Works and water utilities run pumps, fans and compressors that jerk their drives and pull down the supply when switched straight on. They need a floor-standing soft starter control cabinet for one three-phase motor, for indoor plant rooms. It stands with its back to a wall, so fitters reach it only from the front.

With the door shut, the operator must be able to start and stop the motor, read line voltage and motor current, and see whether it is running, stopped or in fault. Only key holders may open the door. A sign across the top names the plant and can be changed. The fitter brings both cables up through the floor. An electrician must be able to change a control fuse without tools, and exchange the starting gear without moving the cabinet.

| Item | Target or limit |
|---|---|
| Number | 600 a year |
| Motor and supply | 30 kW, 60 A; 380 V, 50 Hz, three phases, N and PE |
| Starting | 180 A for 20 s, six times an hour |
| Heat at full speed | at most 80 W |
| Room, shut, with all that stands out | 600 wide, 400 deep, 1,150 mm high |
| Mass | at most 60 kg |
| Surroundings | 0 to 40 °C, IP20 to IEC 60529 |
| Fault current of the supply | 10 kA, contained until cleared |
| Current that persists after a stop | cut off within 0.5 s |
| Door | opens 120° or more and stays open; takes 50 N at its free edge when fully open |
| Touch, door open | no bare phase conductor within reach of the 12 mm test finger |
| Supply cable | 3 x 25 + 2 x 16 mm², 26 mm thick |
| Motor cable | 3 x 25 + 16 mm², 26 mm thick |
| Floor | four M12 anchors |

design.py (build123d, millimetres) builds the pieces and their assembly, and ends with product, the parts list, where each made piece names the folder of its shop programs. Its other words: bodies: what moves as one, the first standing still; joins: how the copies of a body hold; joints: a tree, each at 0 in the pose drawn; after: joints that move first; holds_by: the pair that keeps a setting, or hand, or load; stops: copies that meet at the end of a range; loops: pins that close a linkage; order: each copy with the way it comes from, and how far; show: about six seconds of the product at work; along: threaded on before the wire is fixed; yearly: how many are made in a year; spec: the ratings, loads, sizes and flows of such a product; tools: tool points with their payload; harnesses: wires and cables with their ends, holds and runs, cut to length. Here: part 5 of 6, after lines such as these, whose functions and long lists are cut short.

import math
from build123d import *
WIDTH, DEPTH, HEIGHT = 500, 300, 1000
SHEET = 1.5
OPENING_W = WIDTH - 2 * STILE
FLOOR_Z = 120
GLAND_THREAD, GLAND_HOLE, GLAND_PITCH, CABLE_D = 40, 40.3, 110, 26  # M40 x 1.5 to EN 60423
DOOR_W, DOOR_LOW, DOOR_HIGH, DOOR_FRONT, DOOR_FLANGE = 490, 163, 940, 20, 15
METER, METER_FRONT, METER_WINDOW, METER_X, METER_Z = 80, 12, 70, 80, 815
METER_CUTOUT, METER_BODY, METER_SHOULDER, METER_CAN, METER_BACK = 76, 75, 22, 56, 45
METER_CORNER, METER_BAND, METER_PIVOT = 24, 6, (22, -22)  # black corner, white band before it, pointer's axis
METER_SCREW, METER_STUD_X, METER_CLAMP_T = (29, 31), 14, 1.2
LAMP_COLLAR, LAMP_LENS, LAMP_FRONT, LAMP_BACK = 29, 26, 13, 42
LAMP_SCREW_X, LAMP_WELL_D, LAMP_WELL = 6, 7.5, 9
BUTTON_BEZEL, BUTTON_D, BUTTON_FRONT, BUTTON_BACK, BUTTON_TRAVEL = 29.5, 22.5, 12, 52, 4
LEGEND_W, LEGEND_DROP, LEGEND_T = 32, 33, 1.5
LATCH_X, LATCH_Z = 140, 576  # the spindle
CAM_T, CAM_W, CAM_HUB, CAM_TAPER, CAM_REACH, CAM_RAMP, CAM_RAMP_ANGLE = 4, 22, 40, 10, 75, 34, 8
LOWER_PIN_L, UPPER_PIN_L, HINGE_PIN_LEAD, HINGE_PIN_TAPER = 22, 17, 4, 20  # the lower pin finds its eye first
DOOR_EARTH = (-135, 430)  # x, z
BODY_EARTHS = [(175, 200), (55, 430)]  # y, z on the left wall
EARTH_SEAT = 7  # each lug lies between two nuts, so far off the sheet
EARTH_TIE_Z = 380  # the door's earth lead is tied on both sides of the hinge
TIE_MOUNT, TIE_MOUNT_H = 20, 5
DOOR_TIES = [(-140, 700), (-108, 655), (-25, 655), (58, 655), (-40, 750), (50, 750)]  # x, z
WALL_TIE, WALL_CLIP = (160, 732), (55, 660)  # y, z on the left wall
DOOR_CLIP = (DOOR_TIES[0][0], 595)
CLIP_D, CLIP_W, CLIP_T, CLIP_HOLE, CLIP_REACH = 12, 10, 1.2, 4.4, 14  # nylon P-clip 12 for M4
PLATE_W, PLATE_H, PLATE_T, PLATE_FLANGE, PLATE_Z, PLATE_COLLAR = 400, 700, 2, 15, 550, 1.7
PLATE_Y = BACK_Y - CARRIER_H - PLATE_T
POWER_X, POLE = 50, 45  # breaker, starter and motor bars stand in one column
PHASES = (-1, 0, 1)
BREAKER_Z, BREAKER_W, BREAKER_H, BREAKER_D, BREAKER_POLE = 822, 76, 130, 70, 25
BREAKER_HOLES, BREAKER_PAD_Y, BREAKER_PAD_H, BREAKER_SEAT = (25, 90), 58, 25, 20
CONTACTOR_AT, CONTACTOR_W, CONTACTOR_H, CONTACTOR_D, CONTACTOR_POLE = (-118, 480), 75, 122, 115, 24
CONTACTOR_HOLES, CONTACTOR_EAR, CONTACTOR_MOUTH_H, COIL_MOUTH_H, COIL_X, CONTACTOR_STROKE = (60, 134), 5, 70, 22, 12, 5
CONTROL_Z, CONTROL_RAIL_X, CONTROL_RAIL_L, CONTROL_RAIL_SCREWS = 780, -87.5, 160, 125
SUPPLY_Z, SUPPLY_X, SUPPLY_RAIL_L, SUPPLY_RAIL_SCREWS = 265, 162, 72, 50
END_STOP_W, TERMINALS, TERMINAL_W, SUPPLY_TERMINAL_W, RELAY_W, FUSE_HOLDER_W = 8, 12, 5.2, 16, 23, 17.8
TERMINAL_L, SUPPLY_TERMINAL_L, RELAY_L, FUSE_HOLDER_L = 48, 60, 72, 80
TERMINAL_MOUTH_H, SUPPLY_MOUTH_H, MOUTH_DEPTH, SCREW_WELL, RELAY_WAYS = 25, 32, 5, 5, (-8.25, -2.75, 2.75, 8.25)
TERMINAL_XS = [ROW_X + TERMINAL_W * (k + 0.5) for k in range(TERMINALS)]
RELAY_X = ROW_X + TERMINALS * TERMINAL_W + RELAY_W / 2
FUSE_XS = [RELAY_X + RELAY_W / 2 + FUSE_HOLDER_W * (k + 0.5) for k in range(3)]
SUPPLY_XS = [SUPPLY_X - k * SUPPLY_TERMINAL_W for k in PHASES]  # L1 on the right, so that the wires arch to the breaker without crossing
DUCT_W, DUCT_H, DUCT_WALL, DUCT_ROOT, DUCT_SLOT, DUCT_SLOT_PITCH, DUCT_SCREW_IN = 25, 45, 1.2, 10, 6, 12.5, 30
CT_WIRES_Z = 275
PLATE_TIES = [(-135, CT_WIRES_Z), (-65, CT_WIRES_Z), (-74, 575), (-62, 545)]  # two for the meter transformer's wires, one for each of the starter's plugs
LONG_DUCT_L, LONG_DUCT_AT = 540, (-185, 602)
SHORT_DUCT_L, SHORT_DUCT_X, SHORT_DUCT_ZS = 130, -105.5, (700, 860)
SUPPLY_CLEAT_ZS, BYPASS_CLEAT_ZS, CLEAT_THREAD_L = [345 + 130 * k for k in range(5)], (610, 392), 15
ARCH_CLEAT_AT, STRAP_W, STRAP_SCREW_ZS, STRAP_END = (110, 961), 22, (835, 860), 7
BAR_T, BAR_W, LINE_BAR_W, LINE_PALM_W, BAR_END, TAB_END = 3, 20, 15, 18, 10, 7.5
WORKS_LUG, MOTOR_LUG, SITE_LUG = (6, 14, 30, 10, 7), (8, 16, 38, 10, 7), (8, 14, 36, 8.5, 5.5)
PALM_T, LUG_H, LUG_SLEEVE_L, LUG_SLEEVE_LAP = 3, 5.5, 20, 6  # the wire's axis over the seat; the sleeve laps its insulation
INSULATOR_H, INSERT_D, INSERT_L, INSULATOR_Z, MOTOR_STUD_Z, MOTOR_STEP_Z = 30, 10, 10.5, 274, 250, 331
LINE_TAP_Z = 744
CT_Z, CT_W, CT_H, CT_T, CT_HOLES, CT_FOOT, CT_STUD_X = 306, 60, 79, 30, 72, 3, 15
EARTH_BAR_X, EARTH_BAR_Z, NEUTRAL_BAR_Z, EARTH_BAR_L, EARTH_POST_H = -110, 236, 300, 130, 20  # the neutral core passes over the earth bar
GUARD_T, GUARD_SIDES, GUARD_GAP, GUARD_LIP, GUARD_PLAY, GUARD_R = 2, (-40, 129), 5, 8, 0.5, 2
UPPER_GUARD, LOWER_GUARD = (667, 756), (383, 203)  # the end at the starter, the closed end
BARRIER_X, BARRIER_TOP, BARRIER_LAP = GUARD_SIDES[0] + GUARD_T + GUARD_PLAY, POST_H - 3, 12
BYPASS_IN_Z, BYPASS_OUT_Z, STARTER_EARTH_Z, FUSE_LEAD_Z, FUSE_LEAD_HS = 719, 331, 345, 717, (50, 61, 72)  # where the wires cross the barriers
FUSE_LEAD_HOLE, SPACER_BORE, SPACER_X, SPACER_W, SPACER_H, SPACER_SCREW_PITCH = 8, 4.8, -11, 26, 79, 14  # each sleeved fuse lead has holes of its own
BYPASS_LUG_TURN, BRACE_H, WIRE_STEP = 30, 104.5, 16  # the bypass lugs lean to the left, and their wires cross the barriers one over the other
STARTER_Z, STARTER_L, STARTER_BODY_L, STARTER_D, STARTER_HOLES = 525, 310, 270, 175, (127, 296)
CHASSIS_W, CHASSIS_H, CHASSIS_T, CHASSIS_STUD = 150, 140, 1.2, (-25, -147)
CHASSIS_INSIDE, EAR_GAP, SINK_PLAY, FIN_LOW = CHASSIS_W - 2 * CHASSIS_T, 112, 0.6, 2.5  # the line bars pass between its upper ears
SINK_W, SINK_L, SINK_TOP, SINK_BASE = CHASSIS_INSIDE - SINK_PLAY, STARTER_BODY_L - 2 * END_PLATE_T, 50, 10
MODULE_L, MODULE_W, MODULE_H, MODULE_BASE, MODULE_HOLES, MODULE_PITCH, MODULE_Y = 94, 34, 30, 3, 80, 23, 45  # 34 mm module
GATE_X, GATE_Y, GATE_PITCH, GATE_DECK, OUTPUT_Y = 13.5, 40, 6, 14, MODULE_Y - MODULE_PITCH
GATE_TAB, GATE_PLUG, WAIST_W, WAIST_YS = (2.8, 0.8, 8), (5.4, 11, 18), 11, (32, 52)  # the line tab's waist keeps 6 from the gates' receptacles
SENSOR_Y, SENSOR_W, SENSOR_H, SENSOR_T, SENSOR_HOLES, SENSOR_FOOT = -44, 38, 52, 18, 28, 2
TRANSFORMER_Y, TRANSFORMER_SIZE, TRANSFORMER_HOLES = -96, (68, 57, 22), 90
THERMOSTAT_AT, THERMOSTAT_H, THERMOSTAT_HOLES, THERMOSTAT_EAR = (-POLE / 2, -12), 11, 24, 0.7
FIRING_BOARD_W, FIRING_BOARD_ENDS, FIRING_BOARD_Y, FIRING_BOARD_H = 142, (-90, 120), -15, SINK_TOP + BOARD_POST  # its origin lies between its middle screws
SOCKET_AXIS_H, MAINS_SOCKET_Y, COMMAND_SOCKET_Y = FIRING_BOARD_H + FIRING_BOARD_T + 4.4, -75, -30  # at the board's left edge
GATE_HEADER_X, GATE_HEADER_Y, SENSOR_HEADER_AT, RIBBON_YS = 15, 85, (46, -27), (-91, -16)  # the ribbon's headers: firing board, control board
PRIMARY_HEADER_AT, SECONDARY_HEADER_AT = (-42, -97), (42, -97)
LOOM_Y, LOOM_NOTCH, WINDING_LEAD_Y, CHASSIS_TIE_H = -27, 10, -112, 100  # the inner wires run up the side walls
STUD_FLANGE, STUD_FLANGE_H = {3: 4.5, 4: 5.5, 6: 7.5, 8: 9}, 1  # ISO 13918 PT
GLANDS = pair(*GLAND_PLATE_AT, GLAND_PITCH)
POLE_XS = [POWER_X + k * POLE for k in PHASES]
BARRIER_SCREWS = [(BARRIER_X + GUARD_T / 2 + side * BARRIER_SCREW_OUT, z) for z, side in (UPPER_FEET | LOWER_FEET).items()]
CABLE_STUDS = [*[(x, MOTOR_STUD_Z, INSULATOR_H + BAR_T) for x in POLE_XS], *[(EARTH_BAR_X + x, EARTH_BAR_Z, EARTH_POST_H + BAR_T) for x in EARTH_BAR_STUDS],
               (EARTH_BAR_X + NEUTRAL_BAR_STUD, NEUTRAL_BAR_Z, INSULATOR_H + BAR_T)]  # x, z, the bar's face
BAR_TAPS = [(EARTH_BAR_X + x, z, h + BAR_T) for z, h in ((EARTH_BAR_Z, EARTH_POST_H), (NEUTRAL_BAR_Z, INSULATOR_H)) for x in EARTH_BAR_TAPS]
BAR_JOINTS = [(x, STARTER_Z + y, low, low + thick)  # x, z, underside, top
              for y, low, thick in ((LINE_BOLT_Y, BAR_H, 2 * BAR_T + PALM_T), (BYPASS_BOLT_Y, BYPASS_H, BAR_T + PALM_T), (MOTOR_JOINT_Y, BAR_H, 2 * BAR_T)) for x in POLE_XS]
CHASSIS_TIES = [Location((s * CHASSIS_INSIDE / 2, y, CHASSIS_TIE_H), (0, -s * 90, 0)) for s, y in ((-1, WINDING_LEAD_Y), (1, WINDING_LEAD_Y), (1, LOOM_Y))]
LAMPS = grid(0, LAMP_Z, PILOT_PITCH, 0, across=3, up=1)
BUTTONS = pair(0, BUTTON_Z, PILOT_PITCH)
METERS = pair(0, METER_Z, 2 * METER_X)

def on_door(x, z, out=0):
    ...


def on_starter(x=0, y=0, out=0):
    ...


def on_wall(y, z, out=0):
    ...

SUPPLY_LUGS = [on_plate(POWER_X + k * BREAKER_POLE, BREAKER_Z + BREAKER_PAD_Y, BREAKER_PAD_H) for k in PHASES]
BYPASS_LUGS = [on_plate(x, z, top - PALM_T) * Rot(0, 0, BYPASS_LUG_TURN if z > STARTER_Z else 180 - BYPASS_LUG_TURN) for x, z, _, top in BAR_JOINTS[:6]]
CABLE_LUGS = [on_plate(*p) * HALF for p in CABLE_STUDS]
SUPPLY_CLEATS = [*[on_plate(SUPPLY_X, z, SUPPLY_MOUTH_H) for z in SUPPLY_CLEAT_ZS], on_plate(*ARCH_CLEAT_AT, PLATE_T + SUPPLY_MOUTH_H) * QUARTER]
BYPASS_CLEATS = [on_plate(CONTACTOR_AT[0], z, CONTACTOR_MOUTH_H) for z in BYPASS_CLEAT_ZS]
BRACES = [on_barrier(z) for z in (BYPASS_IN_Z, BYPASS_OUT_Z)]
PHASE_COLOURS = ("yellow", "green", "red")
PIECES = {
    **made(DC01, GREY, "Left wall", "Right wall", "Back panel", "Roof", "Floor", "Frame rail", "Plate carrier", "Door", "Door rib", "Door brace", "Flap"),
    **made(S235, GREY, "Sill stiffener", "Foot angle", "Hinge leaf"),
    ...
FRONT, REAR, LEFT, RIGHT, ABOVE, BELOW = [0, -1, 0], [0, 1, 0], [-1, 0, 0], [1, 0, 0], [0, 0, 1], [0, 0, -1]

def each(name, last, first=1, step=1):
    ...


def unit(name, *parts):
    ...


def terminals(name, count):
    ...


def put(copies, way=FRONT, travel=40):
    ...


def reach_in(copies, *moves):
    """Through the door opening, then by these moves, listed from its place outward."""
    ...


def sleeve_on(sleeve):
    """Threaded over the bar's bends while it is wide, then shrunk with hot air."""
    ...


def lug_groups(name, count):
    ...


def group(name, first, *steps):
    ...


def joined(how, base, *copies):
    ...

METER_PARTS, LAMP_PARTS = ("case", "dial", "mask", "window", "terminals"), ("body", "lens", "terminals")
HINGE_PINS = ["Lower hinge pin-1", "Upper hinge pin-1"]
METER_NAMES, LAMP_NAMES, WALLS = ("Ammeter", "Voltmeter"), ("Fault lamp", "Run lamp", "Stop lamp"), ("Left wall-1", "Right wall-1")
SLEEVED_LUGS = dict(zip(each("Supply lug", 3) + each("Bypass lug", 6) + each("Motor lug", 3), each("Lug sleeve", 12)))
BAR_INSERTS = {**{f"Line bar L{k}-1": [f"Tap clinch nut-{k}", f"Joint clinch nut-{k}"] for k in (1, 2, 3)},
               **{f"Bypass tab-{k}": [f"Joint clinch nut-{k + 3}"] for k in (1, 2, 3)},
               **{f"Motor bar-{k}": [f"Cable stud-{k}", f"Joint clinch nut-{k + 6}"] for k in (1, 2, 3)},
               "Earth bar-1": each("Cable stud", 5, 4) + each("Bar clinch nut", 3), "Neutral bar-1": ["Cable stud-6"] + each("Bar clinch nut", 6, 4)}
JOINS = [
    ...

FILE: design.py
    *joined("glue", "Door-1", "Door gasket-1", "Earth tie mount-2", *each("Door tie mount", len(DOOR_TIES))),
    *joined("glue", "Left wall-1", "Earth tie mount-1", "Wall tie mount-1"),
    *joined("glue", "Mounting plate-1", *each("Plate tie mount", len(PLATE_TIES))),
    *joined("clamp", "Control rail-1", *each("End stop", 2)), *joined("clamp", "Supply rail-1", *each("End stop", 4, 3)),
    ["Long duct lid-1", "Long duct-1", "snap"], *[[f"Short duct lid-{k}", f"Short duct-{k}", "snap"] for k in (1, 2)],
    # Meters and lamps come whole: their maker screws in dials and terminals, and clips on masks, windows and lenses
    *[j for name in METER_NAMES for j in joined("glue", f"{name} case-1", *unit(name, "dial", "mask", "window")) + joined("press", f"{name} case-1", f"{name} terminals-1")],
    *[j for name in LAMP_NAMES for j in joined("glue", f"{name} body-1", f"{name} lens-1") + joined("press", f"{name} body-1", f"{name} terminals-1")],
    ["Meter cover-1", "Ammeter case-1", "press"], ["Meter cover-2", "Voltmeter case-1", "press"],  # pushed on and pulled off by hand
    *joined("glue", "Starter chassis-1", *each("Chassis tie mount", len(CHASSIS_TIES))), ["Sink tie mount-1", "Heat sink-1", "glue"],
    ["Display-1", "Control board-1", "solder"], ["Keypad-1", "Starter cover-1", "glue"],
]

# The power lugs are pieces, and go on with their wires. The thin rings of control and earth wires are not drawn: their screws, washers and nuts,
# like the P-clips, are fitted before their wires and, but for the earth studs' nuts, sit on the bare seat
ORDER = [
    # Shell and door leaf are welded, then powder coated with their threads masked
    {"put": ["Back panel-1"]},
    put(each("Plate carrier", 2)), put(each("Plate stud", 4)), put("Foot angle-2"),
    group("floor", "Floor-1", put(each("Floor clinch nut", 6), BELOW)),
    group("left wall", "Left wall-1", put(each("Frame clinch nut", 8, 3, 4), REAR), put([*each("Earth stud", 2), "Clip stud-1"], RIGHT, 60)),
    group("right wall", "Right wall-1", put(each("Frame clinch nut", 8, 4, 4), REAR)),
    group("sill", "Frame rail-1", put(each("Frame clinch nut", 2), REAR)),
    group("stiffener", "Sill stiffener-1", put(each("Lug stud", 2), REAR)),
    group("lintel", "Frame rail-2", put(each("Frame clinch nut", 6, 5), REAR)),
    group("front foot", "Foot angle-1", put("Stay post-1", ABOVE)),
    put("@floor"), put("@left wall", LEFT, 60), put("@right wall", RIGHT, 60),
    put("@front foot", BELOW, 70), {"put": ["@stiffener"], "path": [[0, 10, 0], [0, 0, HEIGHT]]},
    put("Roof-1", ABOVE), put("@sill"), put("@lintel"), put(each("Hinge leaf", 2)),
    group("door leaf", "Door-1", put(each("Door rib", 2), REAR), put("Door brace-1", REAR), put(HINGE_PINS, REAR),
          put(["Earth stud-3", "Clip stud-2", *each("Lug stud", 4, 3)], REAR)),
    reach_in(["Wall tie mount-1", "Earth tie mount-1"], [60, 0, 0]), reach_in(each("Earth seat nut", 2), [60, 0, 0], [0, 0, 20]),
    group("gland plate", "Gland plate-1", put(each("Cable gland", 2), BELOW), put(each("Gland locknut", 2), ABOVE)),
    reach_in(["@gland plate"], [0, 0, 55], [-60, -40, 90]), reach_in(each("Gland plate screw", 6), [0, 0, 30], [-60, -40, 90]),

    # The soft starter unit
    group("control board", "Control board-1", put(each("Display post", 2)), put(each("Display screw", 2), REAR), put("Display-1"), put(each("Display screw", 4, 3))),
    group("cover", "Starter cover-1", put("Keypad-1"), put("@control board", REAR, 60), put(each("Boss screw", 4), REAR)),
    *[group(f"bypass tab {k}", f"Bypass tab-{k}", put(BAR_INSERTS[f"Bypass tab-{k}"], REAR)) for k in (1, 2, 3)],
    group("power stack", "Heat sink-1",
          *[put([f"Thyristor {part}-{k}" for part in ("base", "case", "terminals")]) for k in (1, 2, 3)],  # on a film of heat-sink paste
          put(each("Module washer", 6)), put(each("Module screw", 6)),
          put([*each("Current sensor", 3), "Control transformer-1", "Thermostat-1", "Sink tie mount-1"]),
          put(each("Sensor screw", 8) + each("Thermostat screw", 2), travel=60),
          put(each("Board post", 6)), put(each("Line tab", 3)), put(each("Motor tab", 3), BELOW, 170), put([f"@bypass tab {k}" for k in (1, 2, 3)]),
          put(each("Tab washer", 9)), put(each("Line tab screw", 6) + each("Motor tab screw", 3))),
    group("starter", "Starter chassis-1",
          put(each("Chassis clinch nut", 2), RIGHT, 10), put(each("Chassis clinch nut", 4, 3), LEFT, 10), put("Chassis earth stud-1", REAR),
          put("Chassis tie mount-1", RIGHT, 10), put("Chassis tie mount-2", LEFT, 10),
          put("@power stack", ABOVE, 340), put(each("Sink screw", 2), LEFT), put(each("Sink screw", 4, 3), RIGHT),
          put("Motor end plate-1", BELOW, 60), put(each("End plate screw", 2), BELOW),
          put("Line end plate-1", ABOVE), put(each("End plate screw", 4, 3), ABOVE),
          put("Chassis tie mount-3", travel=60), put(each("Gate plug", 6), travel=90), put("Firing board-1"), put(each("Board screw", 6)),
          put("@cover"), put(each("Cover screw", 2), LEFT), put(each("Cover screw", 4, 3), RIGHT), put("Chassis earth nut-1", travel=15)),

    # The mounting plate, on the bench
    *[group(f"fuse {k}", f"Fuse carrier-{k}", put(f"Fuse-{k}", REAR)) for k in (1, 2, 3)],
    *[group(f"line bar {k}", f"Line bar L{k}-1", sleeve_on(f"Line sleeve L{k}-1"), put(BAR_INSERTS[f"Line bar L{k}-1"], REAR)) for k in (1, 2, 3)],
    *[group(f"motor bar {k}", f"Motor bar-{k}", sleeve_on(f"Motor sleeve T{k}-1"),
            *[put("Meter transformer-1", BELOW, 120)] * (k == 2), put(BAR_INSERTS[f"Motor bar-{k}"], REAR)) for k in (1, 2, 3)],
    *[group(name.lower(), f"{name}-1", put(BAR_INSERTS[f"{name}-1"], REAR)) for name in ("Earth bar", "Neutral bar")],
    *[group(lug, lug, sleeve_on(sleeve)) for lug, sleeve in SLEEVED_LUGS.items()],
    *[group(name.lower(), f"{name}-1", put(f"Wire brace-{k}", LEFT), put(each("Brace screw", 2 * k, 2 * k - 1), RIGHT), put(each("Brace nut", 2 * k, 2 * k - 1), LEFT))
      for k, name in enumerate(("Upper barrier", "Lower barrier"), 1)],
    group("panel", "Mounting plate-1",
          put(each("Plate clinch nut", 4) + each("Switchgear clinch nut", 8), REAR, 10), put(["Control rail-1", "Supply rail-1"]), put(each("Rail screw", 4)),
          # Rail devices are hooked on from the front and snap home; here they slide on from the rail's end
          *[put(copy, RIGHT, 170) for copy in ("End stop-1", *terminals("Control terminal", TERMINALS), [*unit("Relay", "socket", "terminals"), "Relay-1"],
                                               *[[f"Fuse holder-{k}", f"Fuse terminals-{k}"] for k in (1, 2, 3)], "End stop-2")],
          *[put(f"@fuse {k}", travel=50) for k in (1, 2, 3)],
          *[put(copy, RIGHT, 80) for copy in ("End stop-3", *terminals("Supply terminal", 3)[::-1], "End stop-4")],
          put(["Long duct-1", *each("Short duct", 2), *each("Bypass cleat", 2), "Lead spacer-1", *each("Plate tie mount", len(PLATE_TIES))]),
          put(each("Duct screw", 7), travel=70), put(each("Cleat foot screw", 4) + each("Spacer screw", 2), REAR),
          *[put([f"Insulator-{k}", *each("Insulator insert", 2 * k, 2 * k - 1)]) for k in range(1, 6)], put(each("Earth post", 2)),
          put(each("Insulator washer", 7), REAR), put(each("Insulator screw", 7), REAR),
          put(unit("Breaker", "case", "toggle", "pads")), put(each("Breaker screw", 4), travel=90),
          put(unit("Contactor", "case", "terminals", "armature")), put(each("Contactor screw", 4)),
          put("@motor bar 2", travel=160), put(each("Transformer screw", 2)),
          put([*[f"@line bar {k}" for k in (1, 2, 3)], "@motor bar 1", "@motor bar 3", "@earth bar", "@neutral bar"], travel=160),
          put(each("Bar washer", 7)), put(each("Bar screw", 7)), put(each("Pad washer", 6, 1, 2), travel=60), put(each("Pad screw", 6, 1, 2), travel=70),
          put(["@upper barrier", "@lower barrier"], travel=160), put(each("Barrier screw", len(BARRIER_SCREWS))),
          put("@starter", travel=STARTER_D), put(each("Starter screw", 4), travel=30),
          put(each("Joint washer", 9, 7), travel=60), put(each("Joint bolt", 9, 7), travel=70),
          put(each("Tap washer", 3) + each("Lug washer", 6)), put(each("Tap screw", 3) + each("Lug screw", 6)),
          put(each("Guard post", 7) + each("Neutral post", 2)), put(each("Post screw", 9), REAR),
          {"put": each("Short duct lid", 2), "path": [[0, -10, 0], [-40, 0, 0], [0, -100, 0]]}, put("Long duct lid-1"),
          put(lug_groups("Bypass lug", 6), travel=100), put(each("Joint washer", 6), travel=60), put(each("Joint bolt", 6), travel=70),
          put(each("Bypass cleat cap", 2)), put(each("Cleat cap screw", 4))),
    put("@panel", travel=DEPTH + 20), put(each("Plate nut", 4)),

    # The supply wires come in with the cleat of their arch closed on them
    group("arch", "Cleat strap-1", put(each("Strap clinch nut", 2), REAR), put("Supply cleat-6"), put("Supply cleat cap-6"), put(each("Cleat screw", 12, 11), travel=60)),
    put(each("Supply cleat", 5)), reach_in(["@arch"], [0, -200, 0], [0, 0, -100]), put(each("Strap screw", 2)),
    reach_in(lug_groups("Supply lug", 3), [0, -200, 0], [0, 0, -100]), put(each("Pad washer", 6, 2, 2), travel=60), put(each("Pad screw", 6, 2, 2), travel=70),
    put(each("Supply cleat cap", 5)), put(each("Cleat screw", 10), travel=60),
    put(lug_groups("Motor lug", 3) + each("Site lug", 3)), put(each("Cable washer", 6)), put(each("Cable nut", 6)),
    reach_in(["Neutral cover-1"], [0, -22, 0], [0, 0, -10]), put(each("Guard screw", 9, 8)),  # it passes below the bypass wires' brace
    reach_in(["Supply shroud-1"], [0, -100, 0], [0, 0, -30]), put("Breaker shroud-1", travel=80), put(each("Shroud screw", 4)),

    # The door
    group("door", "@door leaf",
          put("Door gasket-1", REAR), put([*each("Door tie mount", len(DOOR_TIES)), "Earth tie mount-2"], REAR), put("Earth seat nut-3", REAR),
          put("Harness clip-2", REAR), put("Clip nut-2", REAR),
          put(unit("Latch", "housing", "spindle", "handle")), put("Latch clamp-1", REAR), put(each("Latch screw", 2), REAR),
          put("Latch cam-1", REAR), put("Cam washer-1", REAR), put("Cam screw-1", REAR),
          *[put(unit(name, *METER_PARTS, "pointer"), travel=70) for name in METER_NAMES],
          put(each("Meter clamp", 4), REAR), put(each("Meter screw", 4), REAR),
          *[put([f"Legend holder-{k}", f"Legend label-{k}"]) for k in range(1, 6)],
          *[put(unit(name, *LAMP_PARTS), travel=60) for name in LAMP_NAMES],
          *[put(unit(name, "barrel", "button")) for name in ("Start", "Stop")],
          put([*[f"{name} nut-1" for name in LAMP_NAMES], *each("Ring nut", 2)], REAR, 50), put(["Start contact block-1", "Stop contact block-1"], REAR),
          put(each("Meter cover", 2), REAR), put("Earth nut-3", REAR), put("Stay lug-2", REAR), put(each("Lug nut", 4, 3), REAR)),
    reach_in(["Harness clip-1"], [60, 0, 0]), reach_in(["Clip nut-1"], [60, 0, 0]),
    reach_in(each("Earth nut", 2), [60, 0, 0], [0, 0, 20]),
    put(["Upper guard-1", "Lower guard-1"], travel=DEPTH), put(each("Guard screw", 7)),
    reach_in(["Stay lug-1"], [0, 20, 0], [0, 0, 50]), reach_in(each("Lug nut", 2), [0, 40, 0], [0, 0, 50]),
    reach_in(["Friction washer-1"], [0, 0, 30]), reach_in(["Door stay-1"], [0, 0, 20], [-60, 0, 0]),
    *[reach_in([copy], [0, 0, 30]) for copy in ("Friction washer-2", "Stay spring-1", "Friction screw-1")],
    put(each("Hinge washer", 2), ABOVE),

    # The door is lowered onto its hinges swung open, and its stay is screwed on before it is shut; here both are given shut
    {"put": ["@door"], "path": [[0, 0, LOWER_PIN_L + 1], [OPENING_W / 2 - LATCH_X - CAM_REACH - 0.5, 0, 0], [0, -80, 0]]},
    put("Stay screw-2", BELOW, 30),

    # Flap and header
    put(each("Sill leaf", 2)), put(each("Leaf screw", 4)),
    *[group(f"flap leaf {k}", f"Flap leaf-{k}", put(each("Leaf stud", 4, k, 2), BELOW)) for k in (1, 2)],
    group("flap", "Flap-1", put(each("Lug stud", 6, 5), REAR), put("@flap leaf 1", ABOVE), put("@flap leaf 2", ABOVE), put(each("Leaf nut", 4), BELOW, 15),
          put("Stay lug-3", REAR), put(each("Lug nut", 6, 5), REAR), put("Flap stay-1", REAR), put("Stay screw-3", RIGHT)),
    put("@flap", travel=220), put("Flap pin-1", LEFT, 100), put("Flap pin-2", RIGHT, 100),
    {"put": ["Stay screw-1"], "path": [[30, 0, 0], [0, 40, 0], [0, 0, -80]]},  # from the front with the flap lifted; here through the open underside
    put("Header rail-1"), put(each("Header screw", 4)), put("Sign strip-1", LEFT, WIDTH), put("Header cap-1", LEFT), put("Header cap-2", RIGHT),
]


# ================================================================ Wiring
#
# Supply    380 V, three phases, N and PE, 60 A: the supply cable comes through the right gland to the supply terminals,
#           the neutral bar and the earth bar. The motor's cable leaves the motor bars' M8 studs through the left gland.
# Main      supply terminals - "Supply" wires - breaker - line bars - line tabs - thyristors - motor tabs - motor bars.
# Bypass    line joints - "Bypass in" wires - contactor - "Bypass out" wires - bypass tabs - motor tabs.
# Taps      line bars - "Fuse lead" wires - control fuses. Only the breaker lies ahead of them, so they are laid short-circuit-proof
#           (IEC 61439-1, table 4): each in a glass-silicone sleeve of its own from end to end, and held apart by the lead spacer.
# Control   220 V from L3 through fuse 1 (4 A): starter, contactor coil (starter's BYPASS contact), run relay (RUN contact),
#           yellow lamp (FAULT contact), green and red lamps (the relay's first changeover).
# Trip      FAULT contact - the run relay's second contact - the breaker's shunt trip. The starter closes RUN and FAULT together
#           only if current flows after it has turned off: a welded contactor or shorted thyristors.
# Meters    voltmeter across L1 and L2 through fuses 3 and 2; ammeter on the 5 A loop of the meter transformer, S2 earthed.
# Commands  the starter's own 24 V, 10 mA: start (NO) and stop (NC) buttons.
# Starter   220 V - "Transformer primary" - control transformer - "Transformer secondary", 18 V 0.55 A - firing board, which makes
#           24 V and 5 V. "Gate 1" to "Gate 6" reach the thyristors, "Sensors" the current sensors and the thermostat,
#           "Ribbon" the control board (5 V, 50 mA).
# In a run, a number is the free length to the next hold or end.

def plate_point(x, z, out):
    return [x, PLATE_Y - out, z]


def door_point(x, z, behind):
    return [x, behind - DOOR_FRONT, z]


def end(copy, by, out, *pins, stud=FRONT):
    """A wire end; several points are its pins 1, 2, 3."""
    wire_end = {"on": copy, "by": by, "at": [sum(values) / len(pins) for values in zip(*pins)], "out": out}
    if by.startswith("ring"):
        wire_end["row"] = stud
    if len(pins) > 1:
        wire_end["pins"] = {str(k): p for k, p in enumerate(pins, 1)}
    return wire_end


def header(ref, board="Firing board-1", **words):
    return {"board": board, "ref": ref, **words}


def lead(name, after, net, size, amps, first, last, via, holds=None, dressed=True, **cover):
    """A harness of one wire."""
    return {"name": name, "after": after, "ends": {"a": first, "b": last}, "holds": holds or {},
            "runs": [{"via": ["a", *via, "b"], "dressed": dressed, **cover}], "wires": [[net, "a.1", "b.1", size, amps]]}


AMPS, EARTH_WIRE, DOOR_EARTH_WIRE = 60, "16 mm2 green-yellow", "6 mm2 green-yellow flex"
CONTACTOR_X, CONTACTOR_TOP = CONTACTOR_AT[0], CONTACTOR_AT[1] + CONTACTOR_H / 2
FUSE_CLAMP_Y, RELAY_CLAMP_Y = FUSE_HOLDER_L / 2 - MOUTH_DEPTH, RELAY_L / 2 - MOUTH_DEPTH
# By phase: supply wire to and from the arch's cleat; bypass in and out, each from its lug to the brace and on to the cleat; fuse lead to and from the spacer
POWER_LENGTHS = ((169, 141, 40, 138, 40, 112, 63, 55), (137, 100, 87, 152, 87, 118, 98, 84), (105, 60, 135, 171, 135, 130, 134, 112))


def lug_end(seat, copy, place, lug):
    """The wire leaves a tube lug's barrel."""
    return {"on": seat, "drawn": copy, "by": f"ring M{lug[0]}", "at": spot(place * Pos(0, lug[2], LUG_H)), "out": list(place.y_axis.direction), "row": FRONT}


def cleat_hold(name, n, places, x):
    place = places[n - 1]
    return {"by": f"{name}-{n}", "at": spot(place * Pos(x, 0)), "along": list(place.y_axis.direction)}


def bypass_lead(name, net, k, size, n, seat, level, lengths):
    """From a lug on the starter through brace n, on one of its three levels, and through cleat n into the contactor."""
    way, pole_x, (x, z, top) = (1, -1)[n - 1], CONTACTOR_X - PHASES[k] * CONTACTOR_POLE, [BAR_JOINTS[3 * n - 3 + k][j] for j in (0, 1, 3)]
    brace_z, mouth_z = (BYPASS_IN_Z, BYPASS_OUT_Z)[n - 1], CONTACTOR_AT[1] + way * (CONTACTOR_H / 2 - MOUTH_DEPTH)
    corner, h, cleat_z = x - abs(brace_z - z) * math.tan(math.radians(BYPASS_LUG_TURN)), BRACE_H + level * WIRE_STEP, BYPASS_CLEAT_ZS[n - 1]
    inside = [plate_point(corner, brace_z, top - PALM_T + LUG_H), *[plate_point(BARRIER_X + 15, brace_z, h)] * (k > 0)]
    outside = [plate_point(BARRIER_X - 35, brace_z, h), plate_point(pole_x, cleat_z + 22 * way, CONTACTOR_MOUTH_H)]
    return lead(name, "@Bypass lug-1", net, size, AMPS, lug_end(seat, f"Bypass lug-{3 * n - 2 + k}", BYPASS_LUGS[3 * n - 3 + k], WORKS_LUG),
                end("Contactor terminals-1", "ferrule", [0, 0, way], plate_point(pole_x, mouth_z, CONTACTOR_MOUTH_H)) | {"fitted_in_place": True},
                [lengths[0], *inside, "brace", lengths[1], *outside, "cleat", abs(cleat_z - mouth_z) - MOUTH_DEPTH],
                {"brace": {"by": f"Wire brace-{n}", "at": spot(BRACES[n - 1] * Pos(0, level * WIRE_STEP)), "along": LEFT},
                 "cleat": cleat_hold("Bypass cleat", n, BYPASS_CLEATS, pole_x - CONTACTOR_X)})


def power_leads(k):
    """The four wires of phase k + 1."""
    phase, size, side = f"L{k + 1}", f"25 mm2 {PHASE_COLOURS[k]}", PHASES[k]
    pad_x, fuse_x, tap_h, supply_x = POWER_X + side * BREAKER_POLE, FUSE_XS[2 - k], FUSE_LEAD_HS[k], SUPPLY_XS[k]
    mouth_z, arch, fitted = SUPPLY_Z + SUPPLY_TERMINAL_L / 2 - MOUTH_DEPTH, ARCH_CLEAT_AT[1] + supply_x - SUPPLY_X, {"after": "@Supply lug-1"}
    rise_l, fall_l, *bypass_ls, tap_l, fuse_l = POWER_LENGTHS[k]
    cleats = {f"cleat {n}": cleat_hold("Supply cleat", n, SUPPLY_CLEATS, supply_x - SUPPLY_X) | (fitted if n < 6 else {}) for n in range(1, 7)}
    spans = [b - a for a, b in zip([mouth_z + MOUTH_DEPTH, *SUPPLY_CLEAT_ZS], SUPPLY_CLEAT_ZS)]
    return [
        lead(f"Supply {phase}", "Supply cleat-6", f"{phase} IN", size, AMPS,
             end(f"Supply terminal link-{k + 1}", "ferrule", ABOVE, plate_point(supply_x, mouth_z, SUPPLY_MOUTH_H)) | fitted,
             lug_end("Breaker pads-1", f"Supply lug-{k + 1}", SUPPLY_LUGS[k], WORKS_LUG) | fitted,
             [*[item for stretch in zip(spans, cleats) for item in stretch], rise_l, plate_point(supply_x, arch, PLATE_T + SUPPLY_MOUTH_H), "cleat 6",
              fall_l, plate_point(pad_x, arch, BREAKER_PAD_H + LUG_H)], cleats),
        bypass_lead(f"Bypass in {phase}", phase, k, size, 1, f"Line tab-{k + 1}", side, bypass_ls[:2]),
        bypass_lead(f"Bypass out {phase}", f"T{k + 1}", k, size, 2, f"Bypass tab-{k + 1}", -side, bypass_ls[2:]),
        lead(f"Fuse lead {phase}", "Tap screw-1", phase, f"2.5 mm2 {PHASE_COLOURS[k]}", 0.5,
             end(f"Line bar {phase}-1", "ring M4", BELOW, plate_point(pad_x, LINE_TAP_Z, BREAKER_PAD_H + BAR_T)),
             end(f"Fuse terminals-{3 - k}", "ferrule", BELOW, plate_point(fuse_x, CONTROL_Z - FUSE_CLAMP_Y, TERMINAL_MOUTH_H)),
             [tap_l, *[plate_point(pad_x, FUSE_LEAD_Z, h) for h in (BREAKER_PAD_H + LUG_H, tap_h)], "spacer",
              fuse_l, *[plate_point(fuse_x, FUSE_LEAD_Z, h) for h in (tap_h, TERMINAL_MOUTH_H)]],
             {"spacer": {"by": "Lead spacer-1", "at": plate_point(SPACER_X, FUSE_LEAD_Z, tap_h), "along": LEFT}}, cover=f"{PHASE_COLOURS[k]} sleeve"),
    ]


def site_cable(name, gland, kind, cores):
    """The tail of a cable that comes up from the floor; cores are (net, colour, mm2, amps, end, length and points on the way)."""
    x, y = GLANDS[gland - 1]
    numbered, tail, seal, fan = list(enumerate(cores, 1)), 5, FLOOR_Z - 38, FLOOR_Z + 18
    return {"name": name, "after": "Site lug-1",
            "ends": {"site": {"by": "open", "at": [x, y, tail], "out": ABOVE}, "strip": {"by": "strip", "at": [x, y, fan], "along": ABOVE},
                     **{net: {**wire_end, "fitted_in_place": True} for net, _, _, _, wire_end, _ in cores}},
            "holds": {"gland": {"by": f"Cable gland-{gland}", "at": [x, y, seal], "along": ABOVE}},
            "runs": [["site", seal - tail, "gland", fan - seal, "strip"], *[{"via": ["strip", *way, net], "dressed": True} for net, *_, way in cores]],
            "cables": [{"kind": kind, "d": CABLE_D, "from": "site", "to": "strip",
                        "cores": [[net, str(n), str(n), f"{colour} {mm2} mm2", amps] for n, (net, colour, mm2, amps, *_) in numbered]}],
            "wires": [[net, f"strip.{n}", f"{net}.1", f"{mm2} mm2 {colour}", amps] for n, (net, colour, mm2, amps, *_) in numbered]}


def site_cables():  # the installer fits both on site, with the lower guard and the neutral cover off; here they are laid in the works
    def lug(bar, stud):
        if stud < 3:
            return lug_end(bar, f"Motor lug-{stud + 1}", CABLE_LUGS[stud], MOTOR_LUG)
        return lug_end(bar, f"Site lug-{stud - 2}", CABLE_LUGS[stud], SITE_LUG)

    def across(gland, stud, z, out):
        """Forward from the gland, to the left under its stud, and back to its lug."""
        x, stud_z, seat = CABLE_STUDS[stud]
        return [plate_point(GLANDS[gland - 1][0] - 20, z, out), plate_point(x, z, out), plate_point(x, stud_z - SITE_LUG[2] - 25, seat + LUG_H)]

    clamps = [end(f"Supply terminal link-{n}", "ferrule", BELOW, plate_point(x, SUPPLY_Z - SUPPLY_TERMINAL_L / 2 + MOUTH_DEPTH, SUPPLY_MOUTH_H))
              for n, x in enumerate(SUPPLY_XS, 1)]
    slots = [plate_point(x, LOWER_GUARD[1] - 16, INSULATOR_H + BAR_T + LUG_H) for x in POLE_XS]  # from here the cores go straight into the guard
    return [
        site_cable("Supply cable", 2, "3x25+2x16 mains cable", [
            *[(f"L{k + 1} IN", colour, 25, AMPS, clamps[k], [(111, 108, 110)[k]]) for k, colour in enumerate(PHASE_COLOURS)],
            ("N", "blue", 16, 0.5, lug("Neutral bar-1", 5), [379, *across(2, 5, 185, 115)]),
            ("PE", "green-yellow", 16, 0, lug("Earth bar-1", 3), [436, *across(2, 3, 165, 135)])]),  # the longest core
        site_cable("Motor cable", 1, "3x25+16 motor cable", [
            *[(f"T{k + 1}", colour, 25, AMPS, lug(f"Motor bar-{k + 1}", k), [(102, 86, 102)[k], slots[k]]) for k, colour in enumerate(PHASE_COLOURS)],
            ("PE", "green-yellow", 16, 0, lug("Earth bar-1", 4), [226, *across(1, 4, 178, 88)])]),
    ]


def bar_lug(k):
    return plate_point(*BAR_TAPS[k])


def earth_leads():
    wall = [end(f"Earth stud-{k}", "ring M6", out, spot(on_wall(*p, EARTH_SEAT)), stud=RIGHT) for k, out, p in zip((1, 2), (REAR, BELOW), BODY_EARTHS)]
    chassis, (tap_x, _, tap_h) = spot(on_starter(*CHASSIS_STUD, CHASSIS_T)), BAR_TAPS[2]
    ties = {"wall": {"tie": "Earth tie mount-1", "at": spot(on_wall(BODY_EARTHS[1][0], EARTH_TIE_Z, TIE_MOUNT_H + 2.5)), "along": BELOW},
            "door": {"tie": "Earth tie mount-2", "at": door_point(DOOR_EARTH[0], EARTH_TIE_Z, SHEET + TIE_MOUNT_H + 2.5), "along": ABOVE}}
    return [
        lead("Body earth", "Plate nut-1", "PE", EARTH_WIRE, 0, end("Earth bar-1", "ring M5", BELOW, bar_lug(0)), wall[0],
             [149, plate_point(BAR_TAPS[0][0], BODY_EARTHS[0][1], tap_h + LUG_H), plate_point(-WIDTH / 2 + SHEET + EARTH_SEAT + LUG_H, BODY_EARTHS[0][1], 38)]),
        lead("Starter earth", "Lug screw-1", "PE", EARTH_WIRE, 0, end("Chassis earth stud-1", "ring M5", list(Vector(-1, 0, -1).normalized()), chassis),
             end("Earth bar-1", "ring M5", ABOVE, bar_lug(2)),
             [241, *[plate_point(x, STARTER_EARTH_Z, GUARD_GAP) for x in (chassis[0] - chassis[2] + STARTER_EARTH_Z, tap_x)],
              plate_point(tap_x, NEUTRAL_BAR_Z, 12), plate_point(tap_x, EARTH_BAR_Z + 30, tap_h + 4)]),
        lead("Door earth", "@door", "PE", DOOR_EARTH_WIRE, 0, wall[1], end("Earth stud-3", "ring M6", BELOW, door_point(*DOOR_EARTH, SHEET + EARTH_SEAT), stud=REAR),
             [40, "wall", 340, door_point(-180, 260, 55), "door", 40], ties, dressed=False),
    ]


# Control terminals: net, wire, amps. The ninth is left empty between 220 V and 24 V.
TERMINAL_NETS = {1: ("S1", "1.5 mm2 black", 3), 2: ("S2", "1.5 mm2 black", 3), 3: ("V1", "1 mm2 black", 0.01), 4: ("V2", "1 mm2 black", 0.01),
                 5: ("FAULT", "1 mm2 red", 0.02), 6: ("RUNNING", "1 mm2 red", 0.02), 7: ("STOPPED", "1 mm2 red", 0.02), 8: ("N", "1 mm2 blue", 0.06),
                 10: ("START", "1 mm2 violet", 0.01), 11: ("STOP", "1 mm2 violet", 0.01), 12: ("COM", "1 mm2 violet", 0.02)}
DUCT_AXIS_H = 25


def terminal_ends(side, **words):
    z = CONTROL_Z + side * (TERMINAL_L / 2 - MOUTH_DEPTH)
    return {f"x{n}": end(f"Control terminal link-{n}", "ferrule", [0, 0, side], plate_point(TERMINAL_XS[n - 1], z, TERMINAL_MOUTH_H)) | words for n in TERMINAL_NETS}


def terminal_wires(far_ends):
    return [[TERMINAL_NETS[n][0], f"x{n}.1", pin, *TERMINAL_NETS[n][1:]] for n, pin in zip(TERMINAL_NETS, far_ends)]


def slot_near(x):
    """The middle of the short ducts' nearest slot."""
    return SHORT_DUCT_X + (math.floor((x - SHORT_DUCT_X) / DUCT_SLOT_PITCH) + 0.5) * DUCT_SLOT_PITCH


def control_harness():
    (low, high), trunk, h = SHORT_DUCT_ZS, LONG_DUCT_AT[0], DUCT_AXIS_H
    tie_z, tie_h, riser_x = CT_WIRES_Z, TIE_MOUNT_H + 3.5, -18
    ends = {
        **terminal_ends(1),
        **{f"fuse{n}": end(f"Fuse terminals-{n}", "ferrule", ABOVE, plate_point(x, CONTROL_Z + FUSE_CLAMP_Y, TERMINAL_MOUTH_H)) for n, x in enumerate(FUSE_XS, 1)},
        # The socket's screws from the left: 4 (NC, empty), 8 (NO), 5 (NO), 1 (NC) above; 12 (common), 14 and 13 (coil), 9 (common) below
        "contacts": end("Relay terminals-1", "ferrule", ABOVE, *[plate_point(RELAY_X + x, CONTROL_Z + RELAY_CLAMP_Y, TERMINAL_MOUTH_H) for x in RELAY_WAYS[1:]]),
        "relay": end("Relay terminals-1", "ferrule", BELOW, *[plate_point(RELAY_X + x, CONTROL_Z - RELAY_CLAMP_Y, TERMINAL_MOUTH_H) for x in RELAY_WAYS]),
        "shunt": end("Breaker case-1", "lead", LEFT, *[plate_point(POWER_X - BREAKER_W / 2, high + s * 2, h + 10) for s in (-1, 1)]),
        "coil": end("Contactor case-1", "ferrule", ABOVE, *[plate_point(CONTACTOR_X + s * COIL_X, CONTACTOR_TOP, COIL_MOUTH_H) for s in (-1, 1)]),
        "ct": end("Meter transformer-1", "ring M4", BELOW, *[plate_point(POWER_X + s * CT_STUD_X, CT_Z, CT_H + 2) for s in (-1, 1)]),
        "neutral": end("Neutral bar-1", "ring M5", ABOVE, *map(bar_lug, (3, 4, 5))),
        "earth": end("Earth bar-1", "ring M5", ABOVE, bar_lug(1)),
        "mains": header("J7"), "command": header("J8"),
    }
    upper = {"u1": {"x1": 63, "x2": 62, "x3": 63, "x4": 75}, "u2": {"x5": 63, "x6": 76, "x7": 75, "x8": 88},
             "u3": {"x10": 63, "x11": 76, "x12": 75, "contacts": 89}, "u4": {"fuse1": 47, "fuse2": 60, "fuse3": 85}}
    holds = {
        **{node: {"at": plate_point(slot_near(ends[first]["at"][0]) - 10, high, h), "along": RIGHT} for node, (first, *_) in upper.items()},
        **{node: {"at": plate_point(trunk, z, h), "along": ABOVE} for node, z in (("t1", low + 15), ("t2", 605), ("t3", 345))},
        "l1": {"at": plate_point(-102, low, h), "along": RIGHT},
        **{f"p{n}": {"tie": f"Plate tie mount-{n}", "at": plate_point(*p, tie_h), "along": RIGHT if n < 3 else ABOVE} for n, p in enumerate(PLATE_TIES, 1)},
    }

    def run(*via, duct=None):
        return {"via": list(via), "dressed": True, **({"in": duct} if duct else {})}

    def plug_run(name, tie, y, to_tie, to_duct):
        x, z = PLATE_TIES[tie - 1][0], STARTER_Z + y
        return run(name, to_tie, plate_point(x, z, SOCKET_AXIS_H), plate_point(x, z, tie_h), f"p{tie}",
                   to_duct, plate_point(x, low - DUCT_W, h), plate_point(x, low, h), "l1")

    runs = [
        *[run(name, length, plate_point(slot_near(ends[name]["at"][0]), high - 20, h), plate_point(slot_near(ends[name]["at"][0]), high, h), node)
          for node, lengths in upper.items() for name, length in lengths.items()],
        *[run(a, slots * DUCT_SLOT_PITCH, b, duct="Short duct-2") for a, slots, b in (("u4", 4, "u3"), ("u3", 2, "u2"), ("u2", 1, "u1"))],
        run("u1", 167, plate_point(trunk, high, h), "t1", duct="Long duct-1"), run("t1", 110, "t2", duct="Long duct-1"), run("t2", 260, "t3", duct="Long duct-1"),
        run("t1", 94, plate_point(trunk, low, h), "l1", duct="Short duct-1"),
        run("shunt", 86, plate_point(SHORT_DUCT_X + SHORT_DUCT_L / 2, high, h + 10), "u4"),
        run("relay", 57, plate_point(slot_near(ends["relay"]["at"][0]), low, h), "l1"),
        plug_run("mains", 3, MAINS_SOCKET_Y, 284, 151), plug_run("command", 4, COMMAND_SOCKET_Y, 198, 193),
        run("coil", 120, plate_point(CONTACTOR_X, LONG_DUCT_AT[1] - DUCT_SLOT_PITCH, h), plate_point(trunk, LONG_DUCT_AT[1] - DUCT_SLOT_PITCH, h), "t2"),
        run("neutral", 115, plate_point(BAR_TAPS[4][0], 345, 36), plate_point(-162, 345, 36), plate_point(-162, 324, 32), plate_point(trunk, 324, h), "t3"),
        run("earth", 141, plate_point(BAR_TAPS[1][0], tie_z, h), plate_point(trunk, tie_z, h), "t3"),
        run("t3", 119, plate_point(trunk, 325, h), plate_point(trunk, tie_z, tie_h), "p1", 70, "p2"),
        run("p2", 212, *[plate_point(x, tie_z, GUARD_GAP) for x in (BARRIER_X - 8, riser_x)],
            *[plate_point(*p, CT_H + 4) for p in ((riser_x, 266), (POWER_X, 266))], "ct"),
    ]
    wires = [
        *terminal_wires(("ct.1", "ct.2", "fuse3.1", "fuse2.1", "mains.1", "contacts.2", "contacts.3", "neutral.1", "command.1", "command.2", "command.3")),
        ["S2>PE", "ct.2", "earth.1", "1.5 mm2 green-yellow"],
        ["L", "fuse1.1", "mains.4", "1 mm2 red", 0.4], ["L", "fuse1.1", "relay.4", "1 mm2 red", 0.02],
        ["FAULT", "mains.1", "relay.1", "1 mm2 red"], ["TRIP", "contacts.1", "shunt.1", "0.75 mm2 red"], ["N", "x8.1", "shunt.2", "0.75 mm2 blue"],
        ["BYPASS", "mains.3", "coil.1", "1 mm2 red", 0.15], ["RUN", "mains.2", "relay.2", "1 mm2 red", 0.01],
        ["N", "neutral.2", "mains.5", "1 mm2 blue", 0.05], ["N", "neutral.3", "coil.2", "1 mm2 blue", 0.16], ["N", "coil.2", "relay.3", "1 mm2 blue", 0.01],
    ]
    return {"name": "Control", "after": "Post screw-1", "ends": ends, "holds": holds, "runs": runs, "wires": wires}


def door_harness():
    """Tied over the door on the bench. Once that hangs, it goes in spiral wrap past the hinge, in a U loop between two clips, and along the left wall."""
    lift, behind, in_clip = TIE_MOUNT_H + 6, SHEET + TIE_MOUNT_H + 5, STUD_FLANGE_H + CLIP_T + CLIP_D / 2
    gather_z, trunk_x, pilot_z, meter_z = WALL_TIE[1], DOOR_TIES[0][0], DOOR_TIES[1][1], DOOR_TIES[4][1]
    ends = {
        **terminal_ends(-1, after="@door"),
        **{name.lower(): end(f"{name} terminals-1", "ring M4", BELOW, *[door_point(x + s * METER_STUD_X, z, METER_BACK + 2) for s in (-1, 1)], stud=REAR)
           for name, (x, z) in zip(("Ammeter", "Voltmeter"), METERS)},
        **{colour: end(f"{name} terminals-1", "ferrule", REAR, *[door_point(x + s * LAMP_SCREW_X, z, LAMP_BACK - 5 - LEGEND_T) for s in (-1, 1)])
           for colour, name, (x, z) in zip(PHASE_COLOURS, LAMP_NAMES, LAMPS)},
        **{name.lower(): end(f"{name} contact block-1", "ferrule", REAR, *[door_point(x, z + s * 14, BUTTON_BACK - LEGEND_T) for s in (-1, 1)])
           for name, (x, z) in zip(("Start", "Stop"), BUTTONS)},
    }
    pilots = {"yellow": 130, "start": 148, "green": 130, "stop": 148}
    holds = {
        "gather": {"at": plate_point(-165, gather_z, 62), "along": LEFT},
        "wall": {"tie": "Wall tie mount-1", "at": spot(on_wall(*WALL_TIE, lift)), "along": FRONT, "after": "@door"},
        "wall clip": {"by": "Harness clip-1", "at": spot(on_wall(*WALL_CLIP, in_clip)), "along": BELOW, "after": "@door"},
        "door clip": {"by": "Harness clip-2", "at": door_point(*DOOR_CLIP, SHEET + in_clip), "along": ABOVE},
        **{f"d{n}": {"tie": f"Door tie mount-{n}", "at": door_point(*p, behind), "along": ABOVE if n == 1 else RIGHT} for n, p in enumerate(DOOR_TIES, 1)},
        "fork": {"at": door_point(trunk_x, pilot_z - 28, behind), "along": ABOVE},
        **{f"to {name}": {"at": door_point(ends[name]["at"][0] - 5, pilot_z, behind), "along": RIGHT} for name in pilots},
        "to ammeter": {"at": door_point(-METER_X - 15, meter_z, behind), "along": RIGHT},
    }

    def run(*via, cover=None):
        return {"via": list(via), "dressed": True, **({"cover": cover} if cover else {})}

    def pilot_run(name, length, node):
        x, y, z = ends[name]["at"]
        return run(name, length, [x, y + 32, z], [x + 10, y + 32, pilot_z], door_point(x + 10, pilot_z, behind), node)

    runs = [
        *[run(f"x{n}", 60 + n * TERMINAL_W, plate_point(TERMINAL_XS[n - 1], gather_z, TERMINAL_MOUTH_H), plate_point(TERMINAL_XS[n - 1], gather_z, 62), "gather")
          for n in TERMINAL_NETS],
        run("gather", 120, plate_point(-WIDTH / 2 + SHEET + lift, gather_z, 62), "wall", cover="spiral"),
        run("wall", 172, spot(on_wall(WALL_CLIP[0], gather_z, lift)), "wall clip", cover="spiral"),
        {"via": ["wall clip", 430, door_point(-180, 460, 55), "door clip"], "cover": "spiral"},
        run("door clip", 32, "fork"), run("fork", 73, "d1"), run("fork", 57, door_point(trunk_x, pilot_z, behind), "d2"),
        run("d2", 23, "to yellow", 40, "to start", 20, "d3", 20, "to green", 40, "to stop", 24, "d4"),
        *[pilot_run(name, length, f"to {name}") for name, length in pilots.items()], pilot_run("red", 148, "d4"),
        run("d1", 91, door_point(trunk_x, meter_z, behind), "to ammeter", 55, "d5", 90, "d6"),
        run("ammeter", 99, door_point(-METER_X, meter_z, METER_BACK + 4), door_point(-METER_X, meter_z, behind), "to ammeter"),
        run("voltmeter", 116, door_point(METER_X, meter_z, METER_BACK + 4), door_point(METER_X, meter_z, behind), "d6"),
    ]
    wires = [
        *terminal_wires(("ammeter.1", "ammeter.2", "voltmeter.1", "voltmeter.2", "yellow.1", "green.1", "red.1", "yellow.2", "start.1", "stop.1", "start.2")),
        ["N", "yellow.2", "green.2", "1 mm2 blue", 0.04], ["N", "green.2", "red.2", "1 mm2 blue", 0.02], ["COM", "start.2", "stop.2", "1 mm2 violet", 0.01],
    ]
    return {"name": "Door", "after": "Stop contact block-1", "ends": ends, "holds": holds, "runs": runs, "wires": wires}


# ---- Inside the starter
MAINS_NETS = ("FAULT", "RUN", "BYPASS", "L", "N")
SENSOR_NETS = ("I1", "MID", "I2", "MID", "I3", "MID", "HOT", "GND")
RIBBON_NETS = ("GND", "IN_START", "IN_STOP", "ZERO1", "ZERO2", "SET_BYPASS", "SET_RUN", "SET_FAULT", "MAINS", *[f"FIRE{n}" for n in range(1, 7)],
               "GND", "ZERO3", "HOT", "GND", "MID", "I3", "I2", "I1", "GND", "+5V", "+5V")
THYRISTORS = {2 * k + n: (k + 1, side, f"{cathode}{k + 1}") for k in range(3) for n, side, cathode in ((1, -1, "L"), (2, 1, "T"))}  # module, side of its tabs, cathode's net
ARCH_H, TALL_ARCH_H = FIRING_BOARD_H + 25, FIRING_BOARD_H + 33  # the leads arch over the board's edge, higher to the VH plugs


def starter_point(x, y, out):
    return spot(on_starter(x, y, out))


def gate_lead(n):
    """A twisted pair from the module's gate and cathode tabs, round the firing board's upper edge to its JST VH header."""
    module, side, cathode = THYRISTORS[n]
    pole, y = PHASES[module - 1] * POLE, MODULE_Y + GATE_Y
    tabs = [starter_point(pole + side * GATE_X, y + s * GATE_PITCH / 2, SINK_TOP + GATE_DECK + GATE_PLUG[2]) for s in (1, -1)]
    under, past = FIRING_BOARD_H - 15, FIRING_BOARD_Y + FIRING_BOARD_ENDS[1] + 10
    way = [*[starter_point(pole + side * GATE_X, *p) for p in ((y, under), (past, under), (past, TALL_ARCH_H))],
           starter_point(pole + side * GATE_HEADER_X, GATE_HEADER_Y, TALL_ARCH_H)]
    return {"name": f"Gate {n}", "after": f"Gate plug-{n}",
            "ends": {"tabs": end(f"Thyristor terminals-{module}", "spade 2.8", FRONT, *tabs) | {"drawn": f"Gate plug-{n}"},
                     "board": header(f"J{n}", keyed="numbered sleeves", after="Board screw-1")},
            "runs": [{"via": ["tabs", 139, *way, "board"], "cover": "twisted", "dressed": True}],
            "wires": [[f"G{n}", "tabs.1", "board.1", "AWG22 600 V yellow", 0.15], [cathode, "tabs.2", "board.2", "AWG22 600 V red", 0.15]]}


def sensor_loom():
    """Across the sink under the tabs, then up the right wall."""
    y, low, wall = LOOM_Y + 3, SINK_TOP + TIE_MOUNT_H + 3, CHASSIS_INSIDE / 2 - TIE_MOUNT_H - 3
    xs = {f"sensor{k + 1}": PHASES[k] * POLE - 12 for k in range(3)}
    ends = {name: end(f"Current sensor-{k}", "lead", ABOVE, *[starter_point(x + s, SENSOR_Y + SENSOR_T / 2, low + 6) for s in (-1, 1)])
            for k, (name, x) in enumerate(xs.items(), 1)}
    ends["thermostat"] = end("Thermostat-1", "lead", RIGHT, *[starter_point(THERMOSTAT_AT[0] + 7.5, THERMOSTAT_AT[1] + s, low) for s in (-1, 1)])
    holds = {"meet": {"at": starter_point(8, y, low), "along": RIGHT}, "join": {"at": starter_point(50, y, low), "along": RIGHT},
             "sink": {"tie": "Sink tie mount-1", "at": starter_point(POLE / 2, y, low), "along": RIGHT},
             "wall": {"tie": "Chassis tie mount-3", "at": starter_point(wall, LOOM_Y, CHASSIS_TIE_H), "along": FRONT}}
    runs = [*[[name, length, starter_point(x, y, low + 5), node] for (name, x), length, node in zip(xs.items(), (75, 30, 27), ("meet", "meet", "join"))],
            ["thermostat", 27, "meet"], ["meet", 15, "sink", 28, "join"], ["join", 56, starter_point(wall, LOOM_Y, low), "wall"],
            ["wall", 80, starter_point(wall, LOOM_Y, ARCH_H), starter_point(*SENSOR_HEADER_AT, ARCH_H), "board"]]
    wires = [[net, f"{list(ends)[k // 2]}.{k % 2 + 1}", f"board.{k + 1}", f"AWG24 silicone {('white', 'black')[k % 2]}", 0.02] for k, net in enumerate(SENSOR_NETS)]
    return {"name": "Sensors", "after": "Chassis tie mount-3", "ends": {**ends, "board": header("J11", after="Board screw-1")}, "holds": holds,
            "runs": [{"via": via, "dressed": True} for via in runs], "wires": wires}


def winding_leads(name, side, ref, place, cores, amps):
    """From the control transformer up a side wall and round the firing board's lower edge; cores are (net, pin, colour)."""
    low, wall = SINK_TOP + TRANSFORMER_SIZE[2] / 2, side * (CHASSIS_INSIDE / 2 - TIE_MOUNT_H - 2.5)
    out = [starter_point(side * TRANSFORMER_SIZE[0] / 2, WINDING_LEAD_Y + s, low) for s in (-1.5, 1.5)]
    return {"name": name, "after": "Chassis tie mount-3",
            "ends": {"winding": end("Control transformer-1", "lead", [side, 0, 0], *out), "board": header(ref, after="Board screw-1")},
            "holds": {"wall": {"tie": f"Chassis tie mount-{1 + (side > 0)}", "at": starter_point(wall, WINDING_LEAD_Y, CHASSIS_TIE_H), "along": FRONT}},
            "runs": [{"via": ["winding", 68, starter_point(wall, WINDING_LEAD_Y, low), "wall", 95, starter_point(wall, WINDING_LEAD_Y, TALL_ARCH_H),
                              starter_point(*place, TALL_ARCH_H), "board"], "cover": "twisted", "dressed": True}],
            "wires": [[net, f"winding.{k}", f"board.{pin}", f"AWG20 600 V {colour}", amps] for k, (net, pin, colour) in enumerate(cores, 1)]}


def ribbon():
    """Long enough to be plugged with the cover held off."""
    return {"name": "Ribbon", "after": "Board screw-1", "ends": {"firing": header("J12", exit=BELOW), "control": header("J1", "Control board-1", exit=BELOW)},
            "runs": [["firing", 150, starter_point(0, RIBBON_YS[0] - 22, ARCH_H), starter_point(0, RIBBON_YS[0], ARCH_H + 14), starter_point(0, -50, ARCH_H - 4), "control"]],
            "cables": [{"kind": f"ribbon {len(RIBBON_NETS)}-way", "from": "firing", "to": "control",
                        "cores": [[net, str(n), str(n), "grey", 0.03] for n, net in enumerate(RIBBON_NETS, 1)]}]}


def starter_harnesses():
    return [*map(gate_lead, THYRISTORS), sensor_loom(), ribbon(),
            winding_leads("Transformer primary", -1, "J9", PRIMARY_HEADER_AT, [("N", 1, "blue"), ("L", 3, "brown")], 0.05),
            winding_leads("Transformer secondary", 1, "J10", SECONDARY_HEADER_AT, [("AC1", 1, "orange"), ("AC2", 2, "orange")], 0.55)]


# ================================================================ Product

def spot(place):
    return list(place.position)


def pointer_axis(x, z):
    return spot(on_door(x + METER_PIVOT[0], z + METER_PIVOT[1]))


product = {
    "name": "Soft starter cabinet 30 kW",
    "yearly": 600,
    "pieces": PIECES,
